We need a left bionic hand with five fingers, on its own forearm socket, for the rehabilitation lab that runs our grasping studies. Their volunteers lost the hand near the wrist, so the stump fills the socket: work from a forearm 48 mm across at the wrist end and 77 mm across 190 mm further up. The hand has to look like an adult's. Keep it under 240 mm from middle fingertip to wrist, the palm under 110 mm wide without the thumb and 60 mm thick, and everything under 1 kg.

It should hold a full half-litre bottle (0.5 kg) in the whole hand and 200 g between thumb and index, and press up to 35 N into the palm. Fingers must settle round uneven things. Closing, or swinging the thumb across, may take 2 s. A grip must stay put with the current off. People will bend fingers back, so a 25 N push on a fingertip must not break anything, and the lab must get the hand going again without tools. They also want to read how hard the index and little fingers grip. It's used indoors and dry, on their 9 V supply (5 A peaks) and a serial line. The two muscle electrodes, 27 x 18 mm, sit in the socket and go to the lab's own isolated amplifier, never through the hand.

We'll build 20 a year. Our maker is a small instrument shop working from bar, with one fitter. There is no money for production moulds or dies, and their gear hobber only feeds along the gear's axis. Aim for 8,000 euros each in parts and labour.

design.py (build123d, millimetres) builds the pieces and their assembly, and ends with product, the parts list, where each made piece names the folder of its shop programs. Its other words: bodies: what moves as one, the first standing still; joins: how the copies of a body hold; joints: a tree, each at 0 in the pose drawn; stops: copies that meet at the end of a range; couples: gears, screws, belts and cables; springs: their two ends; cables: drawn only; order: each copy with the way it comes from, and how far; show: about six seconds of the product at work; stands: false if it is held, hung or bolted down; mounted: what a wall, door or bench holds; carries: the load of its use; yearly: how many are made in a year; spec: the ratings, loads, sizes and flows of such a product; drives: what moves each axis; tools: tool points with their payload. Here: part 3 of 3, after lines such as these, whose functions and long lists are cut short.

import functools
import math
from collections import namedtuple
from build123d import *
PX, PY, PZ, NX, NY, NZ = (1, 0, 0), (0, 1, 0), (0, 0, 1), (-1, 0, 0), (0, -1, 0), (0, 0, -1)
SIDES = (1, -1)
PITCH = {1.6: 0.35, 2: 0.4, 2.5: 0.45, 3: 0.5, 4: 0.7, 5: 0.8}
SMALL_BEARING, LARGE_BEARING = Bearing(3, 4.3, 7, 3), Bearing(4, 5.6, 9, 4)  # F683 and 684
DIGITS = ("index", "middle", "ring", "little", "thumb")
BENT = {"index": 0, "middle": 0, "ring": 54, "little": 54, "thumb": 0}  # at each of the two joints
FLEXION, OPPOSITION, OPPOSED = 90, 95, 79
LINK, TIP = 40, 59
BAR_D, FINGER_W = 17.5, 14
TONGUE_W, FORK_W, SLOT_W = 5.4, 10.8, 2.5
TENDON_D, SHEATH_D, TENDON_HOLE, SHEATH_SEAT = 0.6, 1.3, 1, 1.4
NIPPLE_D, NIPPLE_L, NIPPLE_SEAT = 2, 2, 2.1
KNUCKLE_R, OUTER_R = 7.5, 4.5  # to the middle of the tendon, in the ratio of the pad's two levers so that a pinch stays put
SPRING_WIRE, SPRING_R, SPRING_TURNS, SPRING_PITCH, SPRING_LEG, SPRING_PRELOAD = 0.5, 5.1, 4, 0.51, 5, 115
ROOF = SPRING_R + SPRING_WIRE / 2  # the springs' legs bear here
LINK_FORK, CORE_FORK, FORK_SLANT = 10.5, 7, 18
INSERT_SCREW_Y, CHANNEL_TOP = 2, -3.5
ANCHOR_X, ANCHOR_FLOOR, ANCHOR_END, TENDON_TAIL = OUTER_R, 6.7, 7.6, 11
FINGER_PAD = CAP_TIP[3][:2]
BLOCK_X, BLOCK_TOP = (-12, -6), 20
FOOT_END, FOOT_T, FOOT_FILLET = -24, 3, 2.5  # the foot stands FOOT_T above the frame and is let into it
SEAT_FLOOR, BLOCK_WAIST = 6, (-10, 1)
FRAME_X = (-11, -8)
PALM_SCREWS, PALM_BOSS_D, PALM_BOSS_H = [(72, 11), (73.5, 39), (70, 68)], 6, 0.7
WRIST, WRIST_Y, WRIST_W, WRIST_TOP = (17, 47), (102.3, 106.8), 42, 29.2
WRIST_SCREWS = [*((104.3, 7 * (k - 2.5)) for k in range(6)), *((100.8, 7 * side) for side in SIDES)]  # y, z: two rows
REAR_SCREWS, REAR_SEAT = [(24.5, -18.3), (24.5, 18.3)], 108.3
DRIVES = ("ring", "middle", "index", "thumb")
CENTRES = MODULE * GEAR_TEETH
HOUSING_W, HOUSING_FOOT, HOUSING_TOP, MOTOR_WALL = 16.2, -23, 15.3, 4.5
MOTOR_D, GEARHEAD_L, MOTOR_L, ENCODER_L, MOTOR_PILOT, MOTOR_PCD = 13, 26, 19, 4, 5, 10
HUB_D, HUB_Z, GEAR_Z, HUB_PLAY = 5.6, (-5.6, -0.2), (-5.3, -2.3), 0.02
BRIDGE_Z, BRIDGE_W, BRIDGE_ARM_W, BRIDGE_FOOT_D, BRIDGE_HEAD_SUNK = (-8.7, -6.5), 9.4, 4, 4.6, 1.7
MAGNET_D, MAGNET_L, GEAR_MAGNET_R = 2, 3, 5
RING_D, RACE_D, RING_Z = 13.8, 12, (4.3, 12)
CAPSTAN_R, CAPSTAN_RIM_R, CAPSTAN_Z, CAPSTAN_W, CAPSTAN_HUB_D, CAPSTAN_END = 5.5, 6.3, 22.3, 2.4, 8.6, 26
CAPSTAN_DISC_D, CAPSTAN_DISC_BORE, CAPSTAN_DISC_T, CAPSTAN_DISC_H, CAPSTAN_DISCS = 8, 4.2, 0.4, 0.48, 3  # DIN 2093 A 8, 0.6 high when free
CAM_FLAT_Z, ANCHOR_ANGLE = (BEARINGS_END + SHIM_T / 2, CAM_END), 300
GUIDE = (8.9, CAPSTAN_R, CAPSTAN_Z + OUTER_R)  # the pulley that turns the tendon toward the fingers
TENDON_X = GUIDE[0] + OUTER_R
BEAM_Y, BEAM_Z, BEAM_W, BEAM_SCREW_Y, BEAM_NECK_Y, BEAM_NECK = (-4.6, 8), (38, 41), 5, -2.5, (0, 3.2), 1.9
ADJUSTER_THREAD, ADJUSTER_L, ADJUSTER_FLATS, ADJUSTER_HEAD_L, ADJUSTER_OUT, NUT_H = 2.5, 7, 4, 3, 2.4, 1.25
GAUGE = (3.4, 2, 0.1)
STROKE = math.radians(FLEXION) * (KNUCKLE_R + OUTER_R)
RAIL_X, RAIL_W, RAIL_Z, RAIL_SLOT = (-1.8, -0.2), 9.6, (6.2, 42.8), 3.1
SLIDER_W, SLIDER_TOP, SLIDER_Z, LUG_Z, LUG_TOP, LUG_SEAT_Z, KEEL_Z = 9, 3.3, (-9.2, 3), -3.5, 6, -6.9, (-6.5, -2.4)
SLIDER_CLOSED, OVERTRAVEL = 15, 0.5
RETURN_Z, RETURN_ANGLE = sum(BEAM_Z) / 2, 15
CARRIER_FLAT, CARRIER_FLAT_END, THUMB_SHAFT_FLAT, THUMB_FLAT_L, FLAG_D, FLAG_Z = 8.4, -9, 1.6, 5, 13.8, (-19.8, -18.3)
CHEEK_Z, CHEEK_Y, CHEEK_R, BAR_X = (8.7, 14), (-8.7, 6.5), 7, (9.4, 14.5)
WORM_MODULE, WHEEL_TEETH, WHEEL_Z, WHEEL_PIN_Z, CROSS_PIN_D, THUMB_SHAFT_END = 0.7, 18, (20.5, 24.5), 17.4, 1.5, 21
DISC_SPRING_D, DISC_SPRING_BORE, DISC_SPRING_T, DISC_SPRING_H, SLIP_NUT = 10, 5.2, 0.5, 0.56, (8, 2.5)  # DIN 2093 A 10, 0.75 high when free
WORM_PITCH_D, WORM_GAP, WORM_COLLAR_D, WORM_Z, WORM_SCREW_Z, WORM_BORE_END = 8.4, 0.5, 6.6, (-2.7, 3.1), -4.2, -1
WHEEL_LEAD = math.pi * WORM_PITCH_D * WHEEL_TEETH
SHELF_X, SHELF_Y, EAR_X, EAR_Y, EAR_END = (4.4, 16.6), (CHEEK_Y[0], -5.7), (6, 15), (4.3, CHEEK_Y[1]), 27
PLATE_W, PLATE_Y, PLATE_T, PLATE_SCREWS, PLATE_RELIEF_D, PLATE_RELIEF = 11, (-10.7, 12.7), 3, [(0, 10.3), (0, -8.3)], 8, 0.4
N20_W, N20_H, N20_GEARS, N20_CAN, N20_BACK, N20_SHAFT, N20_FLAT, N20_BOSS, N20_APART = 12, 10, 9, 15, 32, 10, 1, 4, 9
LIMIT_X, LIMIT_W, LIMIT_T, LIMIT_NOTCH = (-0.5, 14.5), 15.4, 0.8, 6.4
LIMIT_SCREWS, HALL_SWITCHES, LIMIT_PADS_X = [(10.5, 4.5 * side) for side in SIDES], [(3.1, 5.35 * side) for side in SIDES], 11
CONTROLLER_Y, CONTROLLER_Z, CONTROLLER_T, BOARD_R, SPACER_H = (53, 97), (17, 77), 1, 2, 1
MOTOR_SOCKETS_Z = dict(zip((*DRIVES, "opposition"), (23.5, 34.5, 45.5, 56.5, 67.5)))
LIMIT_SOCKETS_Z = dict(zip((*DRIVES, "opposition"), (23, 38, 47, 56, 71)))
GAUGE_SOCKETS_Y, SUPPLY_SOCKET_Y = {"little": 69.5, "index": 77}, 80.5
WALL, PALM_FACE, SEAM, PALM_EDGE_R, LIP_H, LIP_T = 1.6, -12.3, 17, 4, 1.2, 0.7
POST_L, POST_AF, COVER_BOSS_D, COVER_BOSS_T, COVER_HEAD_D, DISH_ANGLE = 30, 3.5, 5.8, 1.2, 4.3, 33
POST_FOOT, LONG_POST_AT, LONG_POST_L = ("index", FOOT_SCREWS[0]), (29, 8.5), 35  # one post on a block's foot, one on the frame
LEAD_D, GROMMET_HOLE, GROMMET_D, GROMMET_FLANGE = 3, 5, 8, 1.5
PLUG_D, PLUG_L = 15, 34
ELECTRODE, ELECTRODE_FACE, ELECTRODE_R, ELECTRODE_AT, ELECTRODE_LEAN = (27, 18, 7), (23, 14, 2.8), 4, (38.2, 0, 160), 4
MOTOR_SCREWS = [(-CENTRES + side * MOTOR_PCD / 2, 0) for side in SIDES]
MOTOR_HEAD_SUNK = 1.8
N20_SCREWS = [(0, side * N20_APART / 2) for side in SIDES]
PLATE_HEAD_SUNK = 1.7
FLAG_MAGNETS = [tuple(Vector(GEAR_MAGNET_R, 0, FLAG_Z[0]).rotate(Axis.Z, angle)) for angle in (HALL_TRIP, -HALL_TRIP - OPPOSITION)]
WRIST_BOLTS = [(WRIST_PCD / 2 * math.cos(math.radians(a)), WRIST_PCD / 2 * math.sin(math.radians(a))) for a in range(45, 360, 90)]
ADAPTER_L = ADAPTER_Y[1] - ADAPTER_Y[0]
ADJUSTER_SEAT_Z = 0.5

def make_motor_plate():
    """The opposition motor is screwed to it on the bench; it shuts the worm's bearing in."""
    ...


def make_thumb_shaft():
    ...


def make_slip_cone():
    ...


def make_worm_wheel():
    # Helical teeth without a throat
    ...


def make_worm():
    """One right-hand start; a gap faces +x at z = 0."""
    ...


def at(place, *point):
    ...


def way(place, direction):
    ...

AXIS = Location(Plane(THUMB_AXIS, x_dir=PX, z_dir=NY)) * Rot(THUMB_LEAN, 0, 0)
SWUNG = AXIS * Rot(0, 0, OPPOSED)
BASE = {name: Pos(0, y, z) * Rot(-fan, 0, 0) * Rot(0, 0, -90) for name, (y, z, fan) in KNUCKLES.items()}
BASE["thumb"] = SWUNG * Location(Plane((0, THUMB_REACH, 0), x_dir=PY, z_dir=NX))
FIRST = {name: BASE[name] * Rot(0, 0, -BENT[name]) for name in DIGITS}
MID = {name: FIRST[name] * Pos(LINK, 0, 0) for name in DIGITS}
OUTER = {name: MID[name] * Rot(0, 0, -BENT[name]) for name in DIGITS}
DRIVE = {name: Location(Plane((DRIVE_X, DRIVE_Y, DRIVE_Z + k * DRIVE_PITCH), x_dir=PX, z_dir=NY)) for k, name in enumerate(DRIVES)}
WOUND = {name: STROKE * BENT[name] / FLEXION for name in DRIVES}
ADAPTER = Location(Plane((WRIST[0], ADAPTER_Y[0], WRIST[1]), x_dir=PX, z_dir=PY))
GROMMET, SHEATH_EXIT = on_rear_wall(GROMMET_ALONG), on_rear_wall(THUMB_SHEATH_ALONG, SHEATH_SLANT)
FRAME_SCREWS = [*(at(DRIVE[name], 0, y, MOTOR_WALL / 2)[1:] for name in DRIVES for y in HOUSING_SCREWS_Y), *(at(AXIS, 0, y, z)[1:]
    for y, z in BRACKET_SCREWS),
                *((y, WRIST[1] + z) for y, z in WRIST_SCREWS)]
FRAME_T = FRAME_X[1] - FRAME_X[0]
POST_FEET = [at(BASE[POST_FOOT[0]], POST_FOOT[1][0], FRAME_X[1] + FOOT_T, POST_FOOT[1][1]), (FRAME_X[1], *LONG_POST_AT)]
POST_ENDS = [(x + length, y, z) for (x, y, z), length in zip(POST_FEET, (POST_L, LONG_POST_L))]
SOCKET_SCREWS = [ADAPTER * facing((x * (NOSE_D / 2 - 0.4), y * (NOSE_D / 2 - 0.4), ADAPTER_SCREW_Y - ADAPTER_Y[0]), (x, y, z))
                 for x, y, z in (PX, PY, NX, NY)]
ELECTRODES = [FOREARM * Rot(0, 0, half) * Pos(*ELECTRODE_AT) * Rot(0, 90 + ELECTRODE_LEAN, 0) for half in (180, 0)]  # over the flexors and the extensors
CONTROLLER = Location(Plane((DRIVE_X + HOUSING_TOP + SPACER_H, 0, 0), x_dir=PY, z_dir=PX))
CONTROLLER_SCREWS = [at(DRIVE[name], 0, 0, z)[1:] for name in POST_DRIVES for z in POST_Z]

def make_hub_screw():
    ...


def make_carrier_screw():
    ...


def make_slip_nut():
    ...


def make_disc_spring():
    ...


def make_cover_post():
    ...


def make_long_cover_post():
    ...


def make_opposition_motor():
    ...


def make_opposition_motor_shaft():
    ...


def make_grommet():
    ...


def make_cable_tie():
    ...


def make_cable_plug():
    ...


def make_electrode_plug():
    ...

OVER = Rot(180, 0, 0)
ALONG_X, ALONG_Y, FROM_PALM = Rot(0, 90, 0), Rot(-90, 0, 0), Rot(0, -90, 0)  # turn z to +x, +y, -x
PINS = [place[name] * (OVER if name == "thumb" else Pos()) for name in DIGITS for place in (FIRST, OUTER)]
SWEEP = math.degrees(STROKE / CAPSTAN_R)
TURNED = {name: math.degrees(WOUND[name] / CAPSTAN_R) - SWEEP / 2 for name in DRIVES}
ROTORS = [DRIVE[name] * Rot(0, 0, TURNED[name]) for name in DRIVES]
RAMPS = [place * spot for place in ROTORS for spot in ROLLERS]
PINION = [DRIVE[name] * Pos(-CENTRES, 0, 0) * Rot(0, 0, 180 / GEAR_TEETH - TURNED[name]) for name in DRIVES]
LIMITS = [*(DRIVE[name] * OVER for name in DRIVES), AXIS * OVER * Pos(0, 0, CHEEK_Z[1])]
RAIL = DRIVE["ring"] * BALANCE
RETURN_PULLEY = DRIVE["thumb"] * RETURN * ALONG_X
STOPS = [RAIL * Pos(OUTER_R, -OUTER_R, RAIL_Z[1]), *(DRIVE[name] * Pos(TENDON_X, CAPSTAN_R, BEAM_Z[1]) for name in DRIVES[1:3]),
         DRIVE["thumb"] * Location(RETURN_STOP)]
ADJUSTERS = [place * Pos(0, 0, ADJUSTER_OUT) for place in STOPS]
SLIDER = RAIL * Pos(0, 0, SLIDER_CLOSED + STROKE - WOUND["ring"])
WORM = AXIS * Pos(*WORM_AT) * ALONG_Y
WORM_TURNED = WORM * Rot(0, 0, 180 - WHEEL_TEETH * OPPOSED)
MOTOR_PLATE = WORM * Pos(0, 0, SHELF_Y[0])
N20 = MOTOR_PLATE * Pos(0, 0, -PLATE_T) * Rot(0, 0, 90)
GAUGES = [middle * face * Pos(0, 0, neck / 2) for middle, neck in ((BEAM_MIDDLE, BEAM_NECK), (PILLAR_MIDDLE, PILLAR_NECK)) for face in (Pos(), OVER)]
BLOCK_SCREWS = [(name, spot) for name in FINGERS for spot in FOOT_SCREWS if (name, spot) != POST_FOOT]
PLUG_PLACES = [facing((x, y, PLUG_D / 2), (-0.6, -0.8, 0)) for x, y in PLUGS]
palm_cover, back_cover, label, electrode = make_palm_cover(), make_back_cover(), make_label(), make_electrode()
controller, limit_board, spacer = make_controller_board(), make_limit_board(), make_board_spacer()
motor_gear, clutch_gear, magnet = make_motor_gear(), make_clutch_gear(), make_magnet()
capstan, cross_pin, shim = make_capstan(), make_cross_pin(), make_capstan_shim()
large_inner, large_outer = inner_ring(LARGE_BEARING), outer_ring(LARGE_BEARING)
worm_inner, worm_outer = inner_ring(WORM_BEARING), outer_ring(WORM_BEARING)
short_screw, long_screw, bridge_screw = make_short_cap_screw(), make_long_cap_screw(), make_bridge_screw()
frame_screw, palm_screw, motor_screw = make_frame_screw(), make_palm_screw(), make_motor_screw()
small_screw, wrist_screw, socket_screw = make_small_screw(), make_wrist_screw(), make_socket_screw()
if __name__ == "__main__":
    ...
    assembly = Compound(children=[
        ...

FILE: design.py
        *[AXIS * face * Pos(0, 0, CHEEK_Z[1] - LARGE_BEARING.width) * large_outer for face in (Pos(), OVER)],  # Large bearing outer
        SWUNG * make_thumb_shaft(),  # Thumb shaft-1
        SWUNG * make_worm_wheel(),  # Worm wheel-1
        SWUNG * make_slip_cone(),  # Slip cone-1
        SWUNG * Pos(0, 0, WHEEL_Z[1]) * make_disc_spring(),  # Disc spring-1
        SWUNG * Pos(0, 0, WHEEL_Z[1] + DISC_SPRING_H) * make_slip_nut(),  # Slip nut-1
        SWUNG * Pos(0, 0, WHEEL_PIN_Z) * ALONG_Y * cross_pin,  # Wheel pin-1
        SWUNG * Pos(THUMB_SHAFT_FLAT + 4, 0, 0) * ALONG_X * make_carrier_screw(),  # Carrier screw-1
        WORM_TURNED * make_worm(),  # Worm-1
        MOTOR_PLATE * worm_inner,  # Worm bearing inner-1
        MOTOR_PLATE * worm_outer,  # Worm bearing outer-1
        MOTOR_PLATE * make_motor_plate(),  # Motor plate-1
        N20 * make_opposition_motor(),  # Opposition motor-1
        WORM_TURNED * Pos(0, 0, SHELF_Y[0] - PLATE_T) * make_opposition_motor_shaft(),  # Opposition motor shaft-1
        *[place * Pos(-GEAR_MAGNET_R, 0, GEAR_Z[0]) * magnet for place in ROTORS],  # Magnet
        *[SWUNG * Pos(*spot) * Pos(0, 0, -0.2) * magnet for spot in FLAG_MAGNETS],  # Magnet
        *[place * limit_board for place in LIMITS],  # Limit board
        CONTROLLER * controller,  # Controller board-1
        *[CONTROLLER * Pos(*spot, -SPACER_H) * spacer for spot in CONTROLLER_SCREWS],  # Board spacer
        Pos(*POST_FEET[0]) * ALONG_X * make_cover_post(),  # Cover post-1
        Pos(*POST_FEET[1]) * ALONG_X * make_long_cover_post(),  # Long cover post-1
        *[FIRST[name] * Pos(LINK_FORK, INSERT_SCREW_Y, 0) * FROM_PALM * short_screw for name in DIGITS],  # Insert screw
        *[BASE[name] * Pos(x, FRAME_X[1] + FOOT_T, z) * ALONG_Y * short_screw for name, (x, z) in BLOCK_SCREWS],  # Block screw
        *[CONTROLLER * Pos(*spot, CONTROLLER_T) * short_screw for spot in CONTROLLER_SCREWS],  # Controller screw
        *[Pos(x + COVER_BOSS_T, y, z) * ALONG_X * short_screw for x, y, z in POST_ENDS],  # Cover screw
        *[Pos(x, REAR_SEAT, WRIST[1] + z) * ALONG_Y * short_screw for x, z in REAR_SCREWS],  # Cover screw
        *[DRIVE[name] * Pos(TENDON_X, BEAM_SCREW_Y, BEAM_Z[1]) * long_screw for name in DRIVES],  # Beam screw
        *[Pos(FRAME_X[0], y, z) * FROM_PALM * frame_screw for y, z in FRAME_SCREWS],  # Frame screw
        *[Pos(PALM_FACE, y, z) * FROM_PALM * palm_screw for y, z in PALM_SCREWS],  # Palm screw
        WORM_TURNED * Pos(0, N20_FLAT + 2, WORM_SCREW_Z) * ALONG_Y * make_hub_screw(),  # Hub screw-1
        *[DRIVE[name] * Pos(*spot, MOTOR_HEAD_SUNK) * OVER * motor_screw for name in DRIVES for spot in MOTOR_SCREWS],  # Motor screw
        *[DRIVE[name] * Pos(*spot, BRIDGE_Z[0] + BRIDGE_HEAD_SUNK) * OVER * bridge_screw for name in DRIVES for spot in LIMIT_SCREWS],  # Bridge screw
        *[LIMITS[4] * Pos(*spot, LIMIT_T) * small_screw for spot in LIMIT_SCREWS],  # Small screw
        *[MOTOR_PLATE * Pos(*spot, -PLATE_HEAD_SUNK) * small_screw for spot in N20_SCREWS],  # Small screw
        *[MOTOR_PLATE * Pos(*spot, -PLATE_T) * OVER * short_screw for spot in PLATE_SCREWS],  # Plate screw
        *[ADAPTER * Pos(*spot, ADAPTER_L) * wrist_screw for spot in WRIST_BOLTS],  # Wrist screw
        *[place * socket_screw for place in SOCKET_SCREWS],  # Socket screw
        *[place * electrode for place in ELECTRODES],  # Electrode
        GROMMET * make_grommet(),  # Grommet-1
        GROMMET * Pos(0, 0, -WALL - GROMMET_FLANGE - 1.25) * make_cable_tie(),  # Cable tie-1
        PLUG_PLACES[0] * make_cable_plug(),  # Cable plug-1
        PLUG_PLACES[1] * make_electrode_plug(),  # Electrode plug-1
    ])


# Product
ALLOY, STAINLESS, HARD_STEEL, BRASS, BRONZE = "aluminium 7075-T6", "stainless steel 303", "stainless steel 420", "brass C360", "phosphor bronze"
LOOKS = {ALLOY: "aluminium", HARD_STEEL: "stainless steel", STAINLESS: "stainless steel", BRASS: "brass", BRONZE: "bronze", "spring steel": "steel",
         "FR4": "green plastic"}
MADE = {
    ALLOY: ["Palm frame", "Wrist plate", "Wrist adapter", "Knuckle block", "Thumb carrier", "Finger link", "Link insert", "Fingertip core",
            "Drive housing", "Gear bridge", "Force beam", "Balance frame", "Return bracket", "Thumb bracket", "Motor plate"],
    HARD_STEEL: ["Joint pin", "Balance pin", "Motor gear", "Thumb shaft", "Clutch ring", "Clutch input", "Clutch cam"],
    STAINLESS: ["Worm", "Slip cone", "Capstan cone"],
    BRASS: ["Knuckle pulley", "Tendon pulley", "Sheath adjuster"],
    BRONZE: ["Joint bush", "Worm wheel", "Clutch gear", "Capstan", "Balance slider"],
    "spring steel": ["Return spring", "Clutch spring"],
    "FR4": ["Controller board", "Limit board"],
    "resin": ["Palm cover", "Back cover"],
    "silicone": ["Fingertip cap"], "PA12": ["Forearm socket"], "PET": ["Label"],
}
FINISHES = {"Palm cover": "#b5ab93 plastic", "Back cover": "#b7ae9c plastic", "Fingertip cap": "#cbbfa9 plastic", "Forearm socket": "#cf9058 paint",
            "Label": "#55474a plastic",
            "Link insert": "polished aluminium", "Return spring": "zinc steel", "Knuckle pulley": "nickel", "Tendon pulley": "nickel"}
GEARMOTOR = "brushed DC planetary gear motor 13 mm, 6 V, 491:1, 21 rpm at 0.29 N m and 0.3 A, 13 mm shaft, with magnetic encoder"
N20_MOTOR = "micro metal gear motor N20 high power, 150:1, 6 V, 160 rpm at 0.06 N m, with encoder"
MOTOR_TORQUE, MOTOR_PEAK, MOTOR_RPM, GEAR_EFFICIENCY, PULLEY_EFFICIENCY = 0.29, 0.45, 21, 0.92, 0.95  # N m, N m: the tendon pulls 46 and 71 N
SPRING_TORQUE = 0.02  # N m, of a straight joint's two return springs
SHEATH_FRICTION, SHEATH_BENDS = 0.09, {"ring": 200, "middle": 160, "index": 170, "thumb": 185}  # coated rope in a PTFE liner; degrees


def tapped(d, spots, z0, z1, male=False):
    return [{"male": male, "d": d, "pitch": PITCH[d], "from": [x, y, z0], "to": [x, y, z1]} for x, y in spots]


BOUGHT = {
    "Gear motor": {"bought": GEARMOTOR, "material": "steel", "finish": "nickel", "grams": 20,
                   "threads": tapped(1.6, [(x + CENTRES, y) for x, y in MOTOR_SCREWS], 0, 3.5)},
    "Gear motor shaft": {"bought": GEARMOTOR, "material": "steel", "finish": "steel", "grams": 1},
    "Opposition motor": {"bought": N20_MOTOR, "material": "steel", "finish": "zinc steel", "grams": 10.5,
                         "threads": tapped(1.6, [(side * N20_APART / 2, 0) for side in SIDES], 0, -2)},
    "Opposition motor shaft": {"bought": N20_MOTOR, "material": "steel", "finish": "steel", "grams": 0.8},
    **{f"Large bearing {half}": {"bought": "BEARING 684"} for half in ("inner", "outer")},
    **{f"{size} bearing {half}": {"bought": name, "material": "steel", "finish": "steel", "grams": round(share * grams, 2)}
       for size, name, grams in (("Small", "flanged ball bearing F683ZZ, 3 x 7 x 3", 0.53), ("Input", "ball bearing MR148ZZ, 8 x 14 x 4", 2.1),
                                 ("Worm", "ball bearing MR106ZZ, 6 x 10 x 3", 0.75)) for half, share in (("inner", 0.25), ("outer", 0.75))},
    "Clutch roller": {"bought": "bearing roller DIN 5402, 5 x 5, 100Cr6, 60 HRC", "material": "bearing steel 100Cr6", "finish": "steel", "grams": 0.76},
    "Disc spring": {"bought": "disc spring DIN 2093 A, 10 x 5.2 x 0.5, 325 N", "material": "spring steel", "finish": "blackened steel", "grams": 0.22,
                    "flexible": True},
    "Capstan disc spring": {"bought": "disc spring DIN 2093 A, 8 x 4.2 x 0.4, 210 N", "material": "spring steel", "finish": "blackened steel",
                            "grams": 0.11, "flexible": True},
    # Screws and set screws go in with low-strength threadlocker; the slip nut and the capstan nuts are set with a high-strength one
    **{name: {"bought": size, "material": "stainless steel", "finish": "stainless steel"} for name, size in {
        "Insert screw": "ISO4762 M2x6", "Block screw": "ISO4762 M2x6", "Controller screw": "ISO4762 M2x6", "Cover screw": "ISO4762 M2x6",
        "Beam screw": "ISO4762 M2x8", "Plate screw": "ISO4762 M2x6", "Bridge screw": "ISO4762 M1.6x10", "Motor screw": "ISO4762 M1.6x5",
        "Frame screw": "ISO10642 M2x6", "Palm screw": "ISO10642 M2x4", "Hub screw": "ISO4026 M2x2", "Carrier screw": "ISO4026 M3x4",
        "Small screw": "ISO4762 M1.6x3", "Wrist screw": "ISO4762 M3x12", "Socket screw": "ISO10642 M3x8", "Lock nut": "ISO4035 M2.5",
        "Slip nut": "ISO4035 M5", "Capstan nut": "ISO4035 M4", "Pin clip": "DIN6799 1.9", "Bridge dowel": "ISO2338 2x12"}.items()},
    "Magnet": {"bought": "MAGNET 2x3"},
    "Capstan shim": {"bought": "shim ring 4 x 6 x 1, stainless", "material": "stainless steel", "finish": "stainless steel", "grams": 0.12},
    "Wheel pin": {"bought": "slotted spring pin ISO 8752 1.5 x 8", "material": "spring steel", "finish": "blackened steel", "grams": 0.07},
    "Tendon nipple": {"bought": "crimp stop sleeve 2 x 2 for 0.6 mm wire rope", "material": "stainless steel", "finish": "stainless steel",
                      "grams": 0.05},
    "Barrel nipple": {"bought": "crimp barrel nipple 2 x 2 for 0.6 mm wire rope", "material": "brass", "finish": "brass", "grams": 0.05},
    "Strain gauge": {"bought": "foil strain gauge 1000 ohm, 3.4 x 2", "material": "polyimide", "finish": "orange plastic", "grams": 0.001},
    "Board spacer": {"bought": "round spacer M2 x 1, bore 2.2, outside 4, nylon", "material": "PA6", "finish": "white plastic", "grams": 0.01},
    "Cover post": {"bought": "male-female hexagon standoff M2 x 30 + 6, 3.5 across flats, stainless", "material": "stainless steel",
                   "finish": "stainless steel", "grams": 2.5,
                   "threads": tapped(2, [(0, 0)], 0, -FOOT_T - FRAME_T, male=True) + tapped(2, [(0, 0)], POST_L, POST_L - 6)},
    "Long cover post": {"bought": "male-female hexagon standoff M2 x 35 + 3, 3.5 across flats, stainless", "material": "stainless steel",
                        "finish": "stainless steel", "grams": 2.8,
                        "threads": tapped(2, [(0, 0)], 0, -FRAME_T, male=True) + tapped(2, [(0, 0)], LONG_POST_L, LONG_POST_L - 6)},
    "Grommet": {"bought": "rubber grommet for a 5 mm hole, 5 x 3, 1.5 mm panel", "material": "rubber", "finish": "black rubber", "grams": 0.19},
    "Electrode": {"bought": "myoelectric electrode 27 x 18 x 9.5, 5 V, with a moulded-on three-core lead", "material": "ABS", "finish": "beige plastic",
                  "grams": 4.5},
    "Electrode plug": {"bought": "GX aviation plug GX12-6, 6 contacts, 125 V, 3 A", "material": "zinc", "finish": "nickel", "grams": 12.5},
    "Cable tie": {"bought": "nylon strain relief tie, 2.5 wide, closed on a 3 mm lead", "material": "PA6", "finish": "white plastic", "grams": 0.1},
    "Cable plug": {"bought": "GX aviation plug GX12-4, 4 contacts, 125 V, 5 A", "material": "zinc", "finish": "nickel", "grams": 12.5},
}
bodies, joins, joints, stops, couples, drives, springs, cables, order = {"palm": []}, [], [], [], [], [], [], [], []


def one(piece, k):
    return f"{piece}-{k + 1}"


def some(piece, k, each):
    return [one(piece, k * each + n) for n in range(each)]


def put(copies, place=Pos(), direction=PZ, travel=30, **more):
    return {"put": [copies] if isinstance(copies, str) else copies, "from": way(place, direction), "travel": travel, **more}


def hinge(name, on, moves, place, axis, limits=None):
    joints.append({"name": name, "type": "hinge", "on": on, "moves": moves, "at": at(place), "axis": way(place, axis),
                   **({"range": limits} if limits else {})})


def bearing(size, k):
    return [one(f"{size} bearing {half}", k) for half in ("inner", "outer")]


# Thumb opposition
bodies["thumb carrier"] = ["Thumb carrier-1", "Thumb shaft-1", "Worm wheel-1", "Slip cone-1", "Disc spring-1", "Slip nut-1", "Wheel pin-1",
                           "Carrier screw-1", *some("Magnet", 2, 2), *some("Large bearing inner", 4, 2)]
bodies["worm"] = ["Worm-1", "Opposition motor shaft-1", "Hub screw-1", "Worm bearing inner-1", "Small bearing inner-9"]
hinge("thumb opposition", "palm", "thumb carrier", AXIS, PZ, [-OPPOSED, OPPOSITION - OPPOSED])
hinge("worm", "palm", "worm", WORM, PZ)
couples.append({"follows": "worm", "drive": "thumb opposition", "ratio": -WHEEL_TEETH, "between": ["Worm-1", "Worm wheel-1"]})
# The brake is the self-locking worm. It runs in lithium grease with PTFE, as the spur gears do, and is about 35% efficient
drives.append({"joint": "thumb opposition", "by": ["Opposition motor-1", "Opposition motor shaft-1"], "rated": 0.35, "peak": 0.6, "speed": 53,
               "brake": True})
joins += [["Wheel pin-1", "Slip cone-1", "press"], ["Wheel pin-1", "Thumb shaft-1", "press"],
          *([copy, "Thumb shaft-1", "glue"] for copy in some("Magnet", 2, 2)),
          *([outer, "Thumb bracket-1", "press"] for outer in some("Large bearing outer", 4, 2))]

# Digits
# Each spring is wound into its recess, where it stays: one leg in its groove, the other under the edge of the opening stop. The fork comes in at a
# slant from the back, so that its roof presses those legs down. A short slave pin holds the pulley until the joint pin pushes it out.
for k, name in enumerate(DIGITS):
    root, root_body = ("Thumb carrier-1", "thumb carrier") if name == "thumb" else (one("Knuckle block", k), "palm")
    first, tip = one("Finger link", k), one("Fingertip core", k)
    bodies[f"{name} link"] = [first, one("Link insert", k), one("Insert screw", k)]
    bodies[f"{name} tip"] = [tip, one("Fingertip cap", k), one("Tendon nipple", k)]
    joins.append([one("Fingertip cap", k), tip, "glue"])
    order.append({"group": f"{name} link", "steps": [{"put": [first]}, put(one("Link insert", k), FIRST[name], NY),
        put(one("Insert screw", k), FIRST[name], NX)]})
    steps = [{"put": [root]}]
    # The tendon sets only the sum of the two joints' travel
    couples.append({"follows": f"{name} outer", "drive": f"{name} knuckle", "ratio": 1, "cable": True})
    for n, (joint, tongue, fork, on, moves, fixed, moved, wheel) in enumerate((
            (f"{name} knuckle", root, f"@{name} link", root_body, f"{name} link", BASE[name], FIRST[name], one("Knuckle pulley", k)),
            (f"{name} outer", first, tip, f"{name} link", f"{name} tip", MID[name], OUTER[name], one("Tendon pulley", k)))):
        bushes, coils, bent = some("Joint bush", 2 * k + n, 2), some("Return spring", 2 * k + n, 2), BENT[name]
        bodies[on] += [*bushes, *coils, wheel]
        bodies[moves] += [one("Joint pin", 2 * k + n), one("Pin clip", 2 * k + n)]
        joins += [[copy, tongue, "press"] for copy in bushes]
        hinge(joint, on, moves, fixed, NZ, [-bent, FLEXION - bent])
        stops.append({"joint": joint, "at": -bent, "between": [(first, tip)[n], tongue]})
        for copy, coil, side in zip(bushes, coils, SIDES):
            middle, rise = side * (TONGUE_W + FORK_W) / 4, SPRING_TURNS * SPRING_PITCH / 2
            springs.append({"copy": coil, "from": [on, at(fixed, -SPRING_LEG, SPRING_R, middle + rise)],
                            "to": [moves, at(moved, SPRING_LEG, SPRING_R, middle - rise)]})
            steps += [put(copy, fixed, (0, 0, side)), put(coil, fixed, (0, 0, side))]
        pin_place = PINS[2 * k + n]
        steps += [put(wheel, fixed, PX), put(fork, moved * Rot(0, 0, FORK_SLANT), PX), put(one("Joint pin", 2 * k + n), pin_place, PZ),
                  put(one("Pin clip", 2 * k + n), pin_place, NX, 8)]
    order.append({"group": name, "steps": steps + [put(one("Tendon nipple", k), OUTER[name], PY), put(one("Fingertip cap", k), OUTER[name], PX, 50)]})

# Flexion drives
# Clutch input, rollers and cam have some 5 degrees of lost motion, which frees the rollers; they are listed as one body
# The clutch runs in a light oil without additives against wear, which would let it slip
# The capstan turns on its cone only under overload. To time it to the limit switches, at assembly and after a slip, the drive winds on from its
# open switch through two half turns, and the digit is pulled straight after each
ON_CAPSTAN = {"Clutch cam": 1, "Clutch input": 1, "Clutch gear": 1, "Magnet": 1, "Capstan": 1, "Capstan shim": 1,
              "Capstan cone": 1, "Capstan disc spring": CAPSTAN_DISCS, "Capstan nut": 1,
              "Barrel nipple": 1, "Clutch roller": 2, "Clutch spring": 2, "Input bearing inner": 1, "Large bearing inner": 2}
for k, name in enumerate(DRIVES):
    place, case = DRIVE[name], one("Drive housing", k)
    bodies[f"{name} motor"] = [one("Gear motor shaft", k), one("Motor gear", k), one("Small bearing inner", 2 * k)]
    bodies[f"{name} capstan"] = [*(copy for piece, count in ON_CAPSTAN.items() for copy in some(piece, k, count)), one("Small bearing inner", 2 * k + 1)]
    hinge(f"{name} capstan", "palm", f"{name} capstan", place * Pos(0, 0, RING_Z[1]), PZ)
    hinge(f"{name} motor", "palm", f"{name} motor", PINION[k] * Pos(0, 0, MOTOR_WALL), PZ)
    pulled, ratio = ("balance", SWEEP / STROKE) if name == "ring" else (f"{name} knuckle", SWEEP / FLEXION)
    # The rating is the knuckle's alone, after gears, pulleys, sheath and return springs; the outer joint gets three fifths as much besides
    gain = KNUCKLE_R / CAPSTAN_R * GEAR_EFFICIENCY * PULLEY_EFFICIENCY ** (1 + (name == "thumb")) / math.exp(SHEATH_FRICTION * math.radians(SHEATH_BENDS[name]))
    rated, peak = (round(torque * gain - SPRING_TORQUE * (1 + (name == "ring")), 2) for torque in (MOTOR_TORQUE, MOTOR_PEAK))
    # The brake is the roller clutch: it holds a digit against opening, and a push can still fold the digit against its springs
    drives.append({"joint": f"{name} knuckle", "by": [one("Gear motor", k), one("Gear motor shaft", k)],
                   "rated": rated, "peak": peak, "speed": round(6 * MOTOR_RPM * FLEXION / SWEEP), "brake": True})
    couples += [{"follows": f"{name} capstan", "drive": pulled, "ratio": ratio, "cable": True},
                {"follows": f"{name} motor", "drive": f"{name} capstan", "ratio": -1, "between": [one("Motor gear", k), one("Clutch gear", k)]}]
    joins += [[one("Clutch ring", k), case, "press"], [one("Magnet", k), one("Clutch gear", k), "glue"],
              *([copy, case, "press"] for piece in ("Large bearing outer", "Bridge dowel") for copy in some(piece, k, 2)),
              [one("Input bearing inner", k), one("Clutch input", k), "press"]]
    order += [{"group": f"{name} clutch cam",
               "steps": [{"put": [one("Clutch cam", k)]}, *(put(one("Clutch spring", n), RAMPS[n], NX, 10) for n in (2 * k, 2 * k + 1))]},
              {"group": f"{name} clutch input", "steps": [{"put": [one("Clutch input", k)]}, put(bearing("Input", k), place, NZ)]},
              {"group": f"{name} clutch gear", "steps": [{"put": [one("Clutch gear", k)]}, put(one("Magnet", k), place, NZ)]},
              {"group": f"{name} capstan", "steps": [{"put": [one("Capstan", k)]}, put(one("Barrel nipple", k), place, PZ)]},
              {"group": f"{name} bridge", "steps": [{"put": [one("Gear bridge", k)]}, *(put(bearing("Small", 2 * k + n), place, PZ) for n in (0, 1))]}]
    # All pressing comes first. The rollers are set into the open race by sight, and the input slides in after them by hand.
    # The capstan's nut is set and locked once the rollers hold the cam
    steps = [{"put": [case]}, *(put(bearing("Large", 2 * k + n), place, NZ) for n in (1, 0)),
             put(one("Clutch ring", k), place, NZ), put(some("Bridge dowel", k, 2), place, NZ), put(f"@{name} clutch cam", place, NZ, 40),
             put(one("Capstan shim", k), place, PZ), put(one("Capstan cone", k), place, PZ), put(f"@{name} capstan", place, PZ),
             *(put(copy, place, PZ) for copy in some("Capstan disc spring", k, CAPSTAN_DISCS)), put(one("Capstan nut", k), place, PZ),
             put(some("Clutch roller", k, 2), place, NZ), put(f"@{name} clutch input", place, NZ),
             put([one("Gear motor", k), one("Gear motor shaft", k)], place, PZ, 50), put(some("Motor screw", k, 2), place, NZ),
             put(one("Limit board", k), place, NZ), put(one("Motor gear", k), place, NZ), put(f"@{name} clutch gear", place, NZ),
             put(f"@{name} bridge", place, NZ), put(some("Bridge screw", k, 2), place, NZ),
             put(one("Tendon pulley", k + 5), place, PY), put(one("Joint pin", k + 10), place, PY), put(one("Pin clip", k + 10), place, PX, 12)]
    gauged = {"index": 0, "ring": 2}.get(name)
    gauges = [] if gauged is None else [put(one("Strain gauge", n), GAUGES[n], PZ, 3) for n in (gauged, gauged + 1)]
    stop = ("Balance frame-1", "Force beam-1", "Force beam-2", "Return bracket-1")[k]
    joins += [[step["put"][0], stop, "glue"] for step in gauges]
    order.append({"group": f"{name} adjuster", "steps": [{"put": [one("Sheath adjuster", k)]}, put(one("Lock nut", k), STOPS[k], NZ)]})
    fitted = [put(f"@{name} adjuster", STOPS[k], PZ)]
    if name == "thumb":
        fitted += [put("Tendon pulley-11", place, PX), put("Balance pin-2", place, PX), put("Pin clip-16", RETURN_PULLEY, NX)]
    if name == "ring":
        fitted += [put(copy, RAIL, PX) for copy in ("Balance slider-1", "Barrel nipple-5", "Tendon pulley-10", "Balance pin-1")]
        fitted.append(put("Pin clip-15", RAIL, PZ))
    order.append({"group": f"{name} sheath stop", "steps": [{"put": [stop]}, *gauges, *fitted]})
    order.append({"group": f"{name} drive", "steps": steps + [put(f"@{name} sheath stop", place, PZ), put(one("Beam screw", k), place, PZ, 40)]})

bodies["balance slider"] = ["Balance slider-1", "Balance pin-1", "Tendon pulley-10", "Pin clip-15", "Barrel nipple-5"]
joints.append({"name": "balance", "type": "slide", "on": "palm", "moves": "balance slider", "at": at(SLIDER), "axis": way(RAIL, NZ),
               "range": [-WOUND["ring"] - OVERTRAVEL, STROKE - WOUND["ring"] + OVERTRAVEL]})
# Ring and little finger share one drive's torque, and either closes on when the other is stopped
couples[:0] = [{"follows": "balance", "drive": "ring knuckle", "ratio": STROKE / FLEXION, "cable": True},
               {"follows": "little knuckle", "drive": "ring knuckle", "ratio": 1, "cable": True}]
joins += [["Label-1", "Back cover-1", "glue"], *([copy, "Forearm socket-1", "glue"] for copy in some("Electrode", 0, 2))]

order += [
    {"group": "opposition motor", "steps": [{"put": ["Motor plate-1"]}, put(["Opposition motor-1", "Opposition motor shaft-1"], AXIS, NY),
                                            put(some("Small screw", 1, 2), AXIS, PY)]},
    {"group": "opposition drive", "steps": [
        {"put": ["Thumb bracket-1"]}, put(bearing("Large", 8), AXIS, PZ), put(bearing("Large", 9), AXIS, NZ), put("Limit board-5", AXIS, NZ),
        put(some("Small screw", 0, 2), AXIS, NZ),
        put("@thumb", BASE["thumb"], PX), put("Thumb shaft-1", AXIS, NZ, 50), put(some("Magnet", 2, 2), AXIS, NZ), put("Carrier screw-1", SWUNG, PX),
        put("Slip cone-1", AXIS, PZ), put("Wheel pin-1", SWUNG, PY),
        put(bearing("Small", 8), AXIS, NY), put("Worm-1", AXIS, NY), put(bearing("Worm", 0), AXIS, NY), put("@opposition motor", AXIS, NY),
        put(some("Plate screw", 0, 2), AXIS, NY, 50), put("Hub screw-1", WORM_TURNED, PY),
        put("Worm wheel-1", AXIS, PZ, 15, lead=WHEEL_LEAD, at=at(AXIS)), put("Disc spring-1", AXIS, PZ), put("Slip nut-1", AXIS, PZ)]},
    {"put": ["Palm frame-1"]},
    put("Wrist plate-1", direction=PX, travel=50), put([one("Frame screw", 10 + n) for n in range(len(WRIST_SCREWS))], direction=NX),
    put("@little", BASE["little"], PX, 40), put(["Block screw-6", "Block screw-7"], direction=PX, travel=50),
    *(step for k, name in [*enumerate(DRIVES)][::-1]
      for step in (put(f"@{name} drive", direction=PX, travel=50), put(some("Frame screw", k, 2), direction=NX))),
    put("@opposition drive", AXIS, PY, 60), put(some("Frame screw", 4, 2), direction=NX),
    *(put(f"@{name}", BASE[name], PX, 40) for name in ("ring", "middle", "index")),
    put(some("Block screw", 0, 5), direction=PX, travel=50), put(["Cover post-1", "Long cover post-1"], direction=PX, travel=50),
    put(some("Board spacer", 0, 4), direction=PX), put("Controller board-1", direction=PX), put(some("Controller screw", 0, 4), direction=PX),
    put("Palm cover-1", direction=NX, travel=150), put(some("Palm screw", 0, 3), direction=NX), put("Grommet-1", direction=PX),
    put("Cable tie-1", direction=PX),
    put("Back cover-1", direction=PX, travel=40), put(some("Cover screw", 0, 2), direction=PX), put(some("Cover screw", 1, 2), direction=PY),
    put("Label-1", direction=PX),
    put("Wrist adapter-1", direction=PY), put(some("Wrist screw", 0, 4), direction=PY),
    put("Forearm socket-1", direction=PY), *(put(one("Electrode", k), place, PZ) for k, place in enumerate(ELECTRODES)),
    *(put(one("Socket screw", k), place, PZ, 12) for k, place in enumerate(SOCKET_SCREWS)), put(["Cable plug-1", "Electrode plug-1"]),
]


# Tendons, sheaths and leads
def via(body, place, point, direction):
    return [body, at(place, *point), way(place, tuple(Vector(direction).normalized()))]


def fixed_at(point, direction):
    return via("palm", Pos(), point, direction)


def wrap(body, place, radius, angle, sense=1):
    """A point where a tendon lies on a wheel."""
    return via(body, place * Rot(0, 0, angle), (radius, 0, 0), (0, sense, 0))


def from_capstan(name):
    drum = DRIVE[name] * Pos(0, 0, CAPSTAN_Z)
    anchor = TURNED[name] + ANCHOR_ANGLE
    return [*(wrap(f"{name} capstan", drum, CAPSTAN_R, anchor - angle, -1) for angle in (0, 50, 100)),
            *(wrap("palm", drum, CAPSTAN_R, angle, -1) for angle in (150, 90) if angle < anchor - 100),
            via("palm", DRIVE[name], (GUIDE[0], CAPSTAN_R, CAPSTAN_Z), PX)]


def into_knuckle(name):
    return [via("palm", BASE[name], (BLOCK_X[0] - 0.5, BLOCK_TOP + 3, 0), PX), via("palm", BASE[name], (-KNUCKLE_R, BLOCK_TOP - 2, 0), NY),
            via("palm", BASE[name], (-KNUCKLE_R, SEAT_FLOOR, 0), NY)]


def through_digit(name):
    leaves = 270 + math.degrees(math.asin((KNUCKLE_R - OUTER_R) / LINK))
    return [wrap("thumb carrier" if name == "thumb" else "palm", BASE[name], KNUCKLE_R, 180), wrap(f"{name} link", FIRST[name], KNUCKLE_R, leaves),
            wrap(f"{name} link", MID[name], OUTER_R, leaves), wrap(f"{name} tip", OUTER[name], OUTER_R, 0),
            *(via(f"{name} tip", OUTER[name], (ANCHOR_X, y, 0), PY) for y in (ROOF, TENDON_TAIL))]


def from_stop(name):
    return [via("palm", ADJUSTERS[DRIVES.index(name)], (0, 0, z), PZ) for z in (ADJUSTER_SEAT_Z, ADJUSTER_HEAD_L + 0.3)]


def from_pillar():
    return [via("palm", RAIL, (OUTER_R, OUTER_R, RAIL_Z[1] + z), PZ) for z in (-2.5, 0.5)]


def backwards(points):
    return [[body, point, tuple(-v for v in direction)] for body, point, direction in points[::-1]]


SHEATHS = {
    "index": from_stop("index") + into_knuckle("index"), "middle": from_stop("middle") + into_knuckle("middle"),
    "ring": from_pillar() + [via("palm", BASE["ring"], (-11, BLOCK_TOP + 2.2, -1.2), (3, -1, 1.8))] + into_knuckle("ring")[1:],
    "little": from_stop("ring") + into_knuckle("little")[1:],
    "thumb": from_stop("thumb") + [via("palm", SHEATH_EXIT, (0, 0, -1), PZ), fixed_at((0, 103, 98), (-1, 0, 0.05)),
                                   *(via("thumb carrier", BASE["thumb"], (-KNUCKLE_R, y, 0), NY) for y in (BAR_D / 2 + 1, SEAT_FLOOR))],
}
TURNS = {"thumb": [wrap("palm", RETURN_PULLEY, OUTER_R, angle, -1) for angle in (270 - RETURN_ANGLE, 170, 90)]}
TENDONS = [from_capstan(name) + [via("palm", DRIVE[name], (TENDON_X, *GUIDE[1:]), PZ), *TURNS.get(name, [])] + SHEATHS[name] + through_digit(name)
           for name in DRIVES[1:]]
TENDONS.append(from_capstan("ring") + [via("palm", RAIL, (OUTER_R, 0, 0), PZ),
                                       via("balance slider", SLIDER, (OUTER_R, 0, LUG_SEAT_Z + NIPPLE_D / 2), PZ)])
TENDONS.append(backwards(SHEATHS["little"] + through_digit("little")) + [wrap("balance slider", SLIDER * Pos(OUTER_R, 0, 0) * ALONG_X, OUTER_R,
    angle) for angle in (-90, 0, 90)]
               + SHEATHS["ring"] + through_digit("ring"))

SOCKET_X = CONTROLLER.position.X + CONTROLLER_T + 1.4
UNDER_BOARD = CONTROLLER.position.X - SPACER_H / 2
LEADS = []
for name in DRIVES:
    z, end = MOTOR_SOCKETS_Z[name], MOTOR_WALL + GEARHEAD_L + MOTOR_L + ENCODER_L
    rise = [fixed_at((9, 34.5, DRIVE[name].position.Z), PX), fixed_at((24, 38, z - 3 * (name == "middle")), (1, 0.6, 0))]
    if name == "ring":  # round the balance frame
        rise = [fixed_at((10, 35, 8), (1, 0, -0.3)), fixed_at((28, 39, 9), (1, 0.6, 0.6))]
    LEADS.append([via("palm", DRIVE[name], (3 - CENTRES, 0, end), PZ), *rise, fixed_at((SOCKET_X, CONTROLLER_Y[0] + 1, z), PY)])
    LEADS.append([via("palm", DRIVE[name], (LIMIT_PADS_X, 0, -LIMIT_T), NZ),
                  via("palm", DRIVE[name], (LIMIT_X[1], 0, -5.7), (1, 0, -0.5)),
                  fixed_at((SOCKET_X, CONTROLLER_Y[1] - 1, LIMIT_SOCKETS_Z[name]), NY)])

LEADS += [
    [via("palm", N20, (0, -N20_H / 2, -N20_GEARS - N20_CAN - 2.5), NY), fixed_at((24, 46, 62), (0.4, -0.2, 1)),
     fixed_at((SOCKET_X, CONTROLLER_Y[0] + 1, MOTOR_SOCKETS_Z["opposition"]), PY)],
    [via("palm", LIMITS[4], (LIMIT_PADS_X, 0, LIMIT_T), PZ), fixed_at((24, 91, 87), (0.6, 0.5, -0.6)), fixed_at((30, 99.6, 75), (0.5, 0.2, -1)),
     fixed_at((SOCKET_X, CONTROLLER_Y[1] - 1, LIMIT_SOCKETS_Z["opposition"]), NY)],
    [via("palm", GAUGES[1], (0, 0, GAUGE[2]), PZ), *(fixed_at((UNDER_BOARD, y, GAUGES[1].position.Z), PY) for y in (61, 75)), fixed_at((27, 80, 42), NZ),
     fixed_at((27, GAUGE_SOCKETS_Y["index"], 16), NZ), fixed_at((UNDER_BOARD, GAUGE_SOCKETS_Y["index"], 13), PX),
     fixed_at((SOCKET_X, GAUGE_SOCKETS_Y["index"], CONTROLLER_Z[0] + 1), PZ)],
    [via("palm", GAUGES[2], (-GAUGE[0] / 2, 0, 0.3), NX), fixed_at((20.5, 25, 9), NZ), fixed_at((22, 29, 5), (0.4, 1, 0)),
     fixed_at((31.5, 52, 8), (0.2, 1, 0)),
     fixed_at((SOCKET_X, GAUGE_SOCKETS_Y["little"], CONTROLLER_Z[0] + 1), PZ)],
]
PLUG_ENDS = [via("palm", place, (0, 0, PLUG_L - 4), NZ) for place in PLUG_PLACES]
SUPPLY_LEAD = [fixed_at((SOCKET_X, SUPPLY_SOCKET_Y, CONTROLLER_Z[1] - 1), PZ), fixed_at((26, 83, 82.5), (-0.9, 0.45, -0.1)),
               via("palm", GROMMET, (0, 0, -6), PZ), via("palm", GROMMET, (0, 0, 2), PZ),
               fixed_at((36.5, 129.5, 90), (1, 0.3, 0.2)), fixed_at((92, 142, 84), (1, 0.4, -0.35)), fixed_at((130, 159, 64), (1, 0.5, -0.8)),
               PLUG_ENDS[0]]


def electrode_lead(k, outside):
    return [via("palm", ELECTRODES[k], (ELECTRODE[0] / 2, 0, ELECTRODE[2] - 2), PX), *outside, PLUG_ENDS[1]]


# Supply: 9 V, 5 A peak, from the bench supply with its stop switch, through the black lead (with the serial pair) to J1, a 2.5 A fast fuse
# and a transistor that blocks a reversed supply.
# Motor rail 9 V, 1.7 A at most: five H-bridges with current sensing, pulsed to 6 V. They limit each flexion motor to 0.45 A, its peak torque, so that
# a stalled grasp does not slip the capstan, and the opposition motor to 0.73 A.
# Each motor and its encoder hang on one six-core lead, J2 to J6. Clutches and worm hold without current.
# Logic rail 3.3 V, 100 mA, from the regulator: microcontroller, encoders, five limit boards (four-core leads, J7 to J11), two gauge pairs (J12, J13).
# No wire joins the hand to its wearer: the tendon forces leave by the serial pair for the bench computer, which works the isolated stimulator.
# The green and the orange lead run from the socket's two electrodes to a six-pin plug, for the bench's isolated amplifier
# Tendons are 0.5 mm stainless rope, 8 x 19 + 7 x 7, coated with nylon to 0.6; every wheel is 18 to 30 rope diameters across.
# Tendons, sheaths and leads go in before the covers. A drop of silicone holds each sheath in its knuckle's seat.
cables += [{"d": TENDON_D, "finish": "stainless steel", "through": points} for points in TENDONS]
cables += [{"d": SHEATH_D, "finish": "stainless steel", "through": points} for points in SHEATHS.values()]
cables += [{"d": 0.8, "finish": "grey plastic", "through": points} for points in LEADS]
cables += [{"d": LEAD_D, "finish": "black rubber", "through": SUPPLY_LEAD},
           {"d": 1.3, "finish": "#66775c plastic", "through": electrode_lead(0,
               [fixed_at((18, 208, 70), (0.1, -0.7, 0.7)), fixed_at((57, 160, 84), (0.7, -0.7, 0)), fixed_at((84, 136, 66), (0.8, 0.2, -0.6)),
                fixed_at((129, 179, 30), (0.6, 0.6, -0.5))])},
           {"d": 1.3, "finish": "#d0583a plastic", "through": electrode_lead(1,
               [fixed_at((108, 228, 66), (-0.6, -0.5, 0.6)), fixed_at((82, 208, 86), (-0.6, -0.8, 0.15)), fixed_at((76, 180, 87), (0.3, -1, -0.1)), fixed_at((95, 137, 66), (0.7, -0.2, -0.7)),
                fixed_at((130, 145, 14), (0.4, 0.7, -0.6))])}]


def grasp(swing, seconds, **digits):
    return {"move": {"thumb opposition": swing - OPPOSED, **{f"{name} knuckle": digits.get(name, 0) - BENT[name] for name in DRIVES}},
            "seconds": seconds}


product = {
    "name": "Five-finger tendon-driven prosthetic robot hand on its forearm socket",
    "yearly": 20,
    "pieces": {**{name: {"folder": name.lower().replace(" ", "_"), "material": material, "finish": FINISHES.get(name) or LOOKS[material]}
                  for material, names in MADE.items() for name in names}, **BOUGHT},
    "bodies": bodies, "joins": joins, "joints": joints, "stops": stops, "couples": couples, "drives": drives, "springs": springs, "cables": cables,
    "order": order,
    "tools": [{"on": "Palm frame-1", "at": (FRAME_X[0], 45, WRIST[1]), "payload_kg": 0.5},  # a full half-litre bottle in a power grasp
              *({"on": one("Fingertip cap", DIGITS.index(name)), "at": at(OUTER[name], *FINGER_PAD), "payload_kg": 0.2}
                for name in ("index", "thumb"))],
    "show": [grasp(0, 1.6),
             grasp(85, 1.7, index=20, thumb=10), grasp(85, 0.6, index=52, thumb=28), grasp(85, 0.6, index=20, thumb=10),
             grasp(90, 1.5, index=50, middle=58, ring=80, thumb=20), grasp(OPPOSED, 1.1, **BENT)],
    "carries": [{"on": ["Palm frame-1"], "newtons": 35, "way": PX}],
    "spec": {"grams": 640 + 150, "volts": 9},  # the hand, and an estimate for socket, adapter and plugs
    "stands": False, "mounted": ["Forearm socket-1"],  # worn on the stump, not bolted down
}
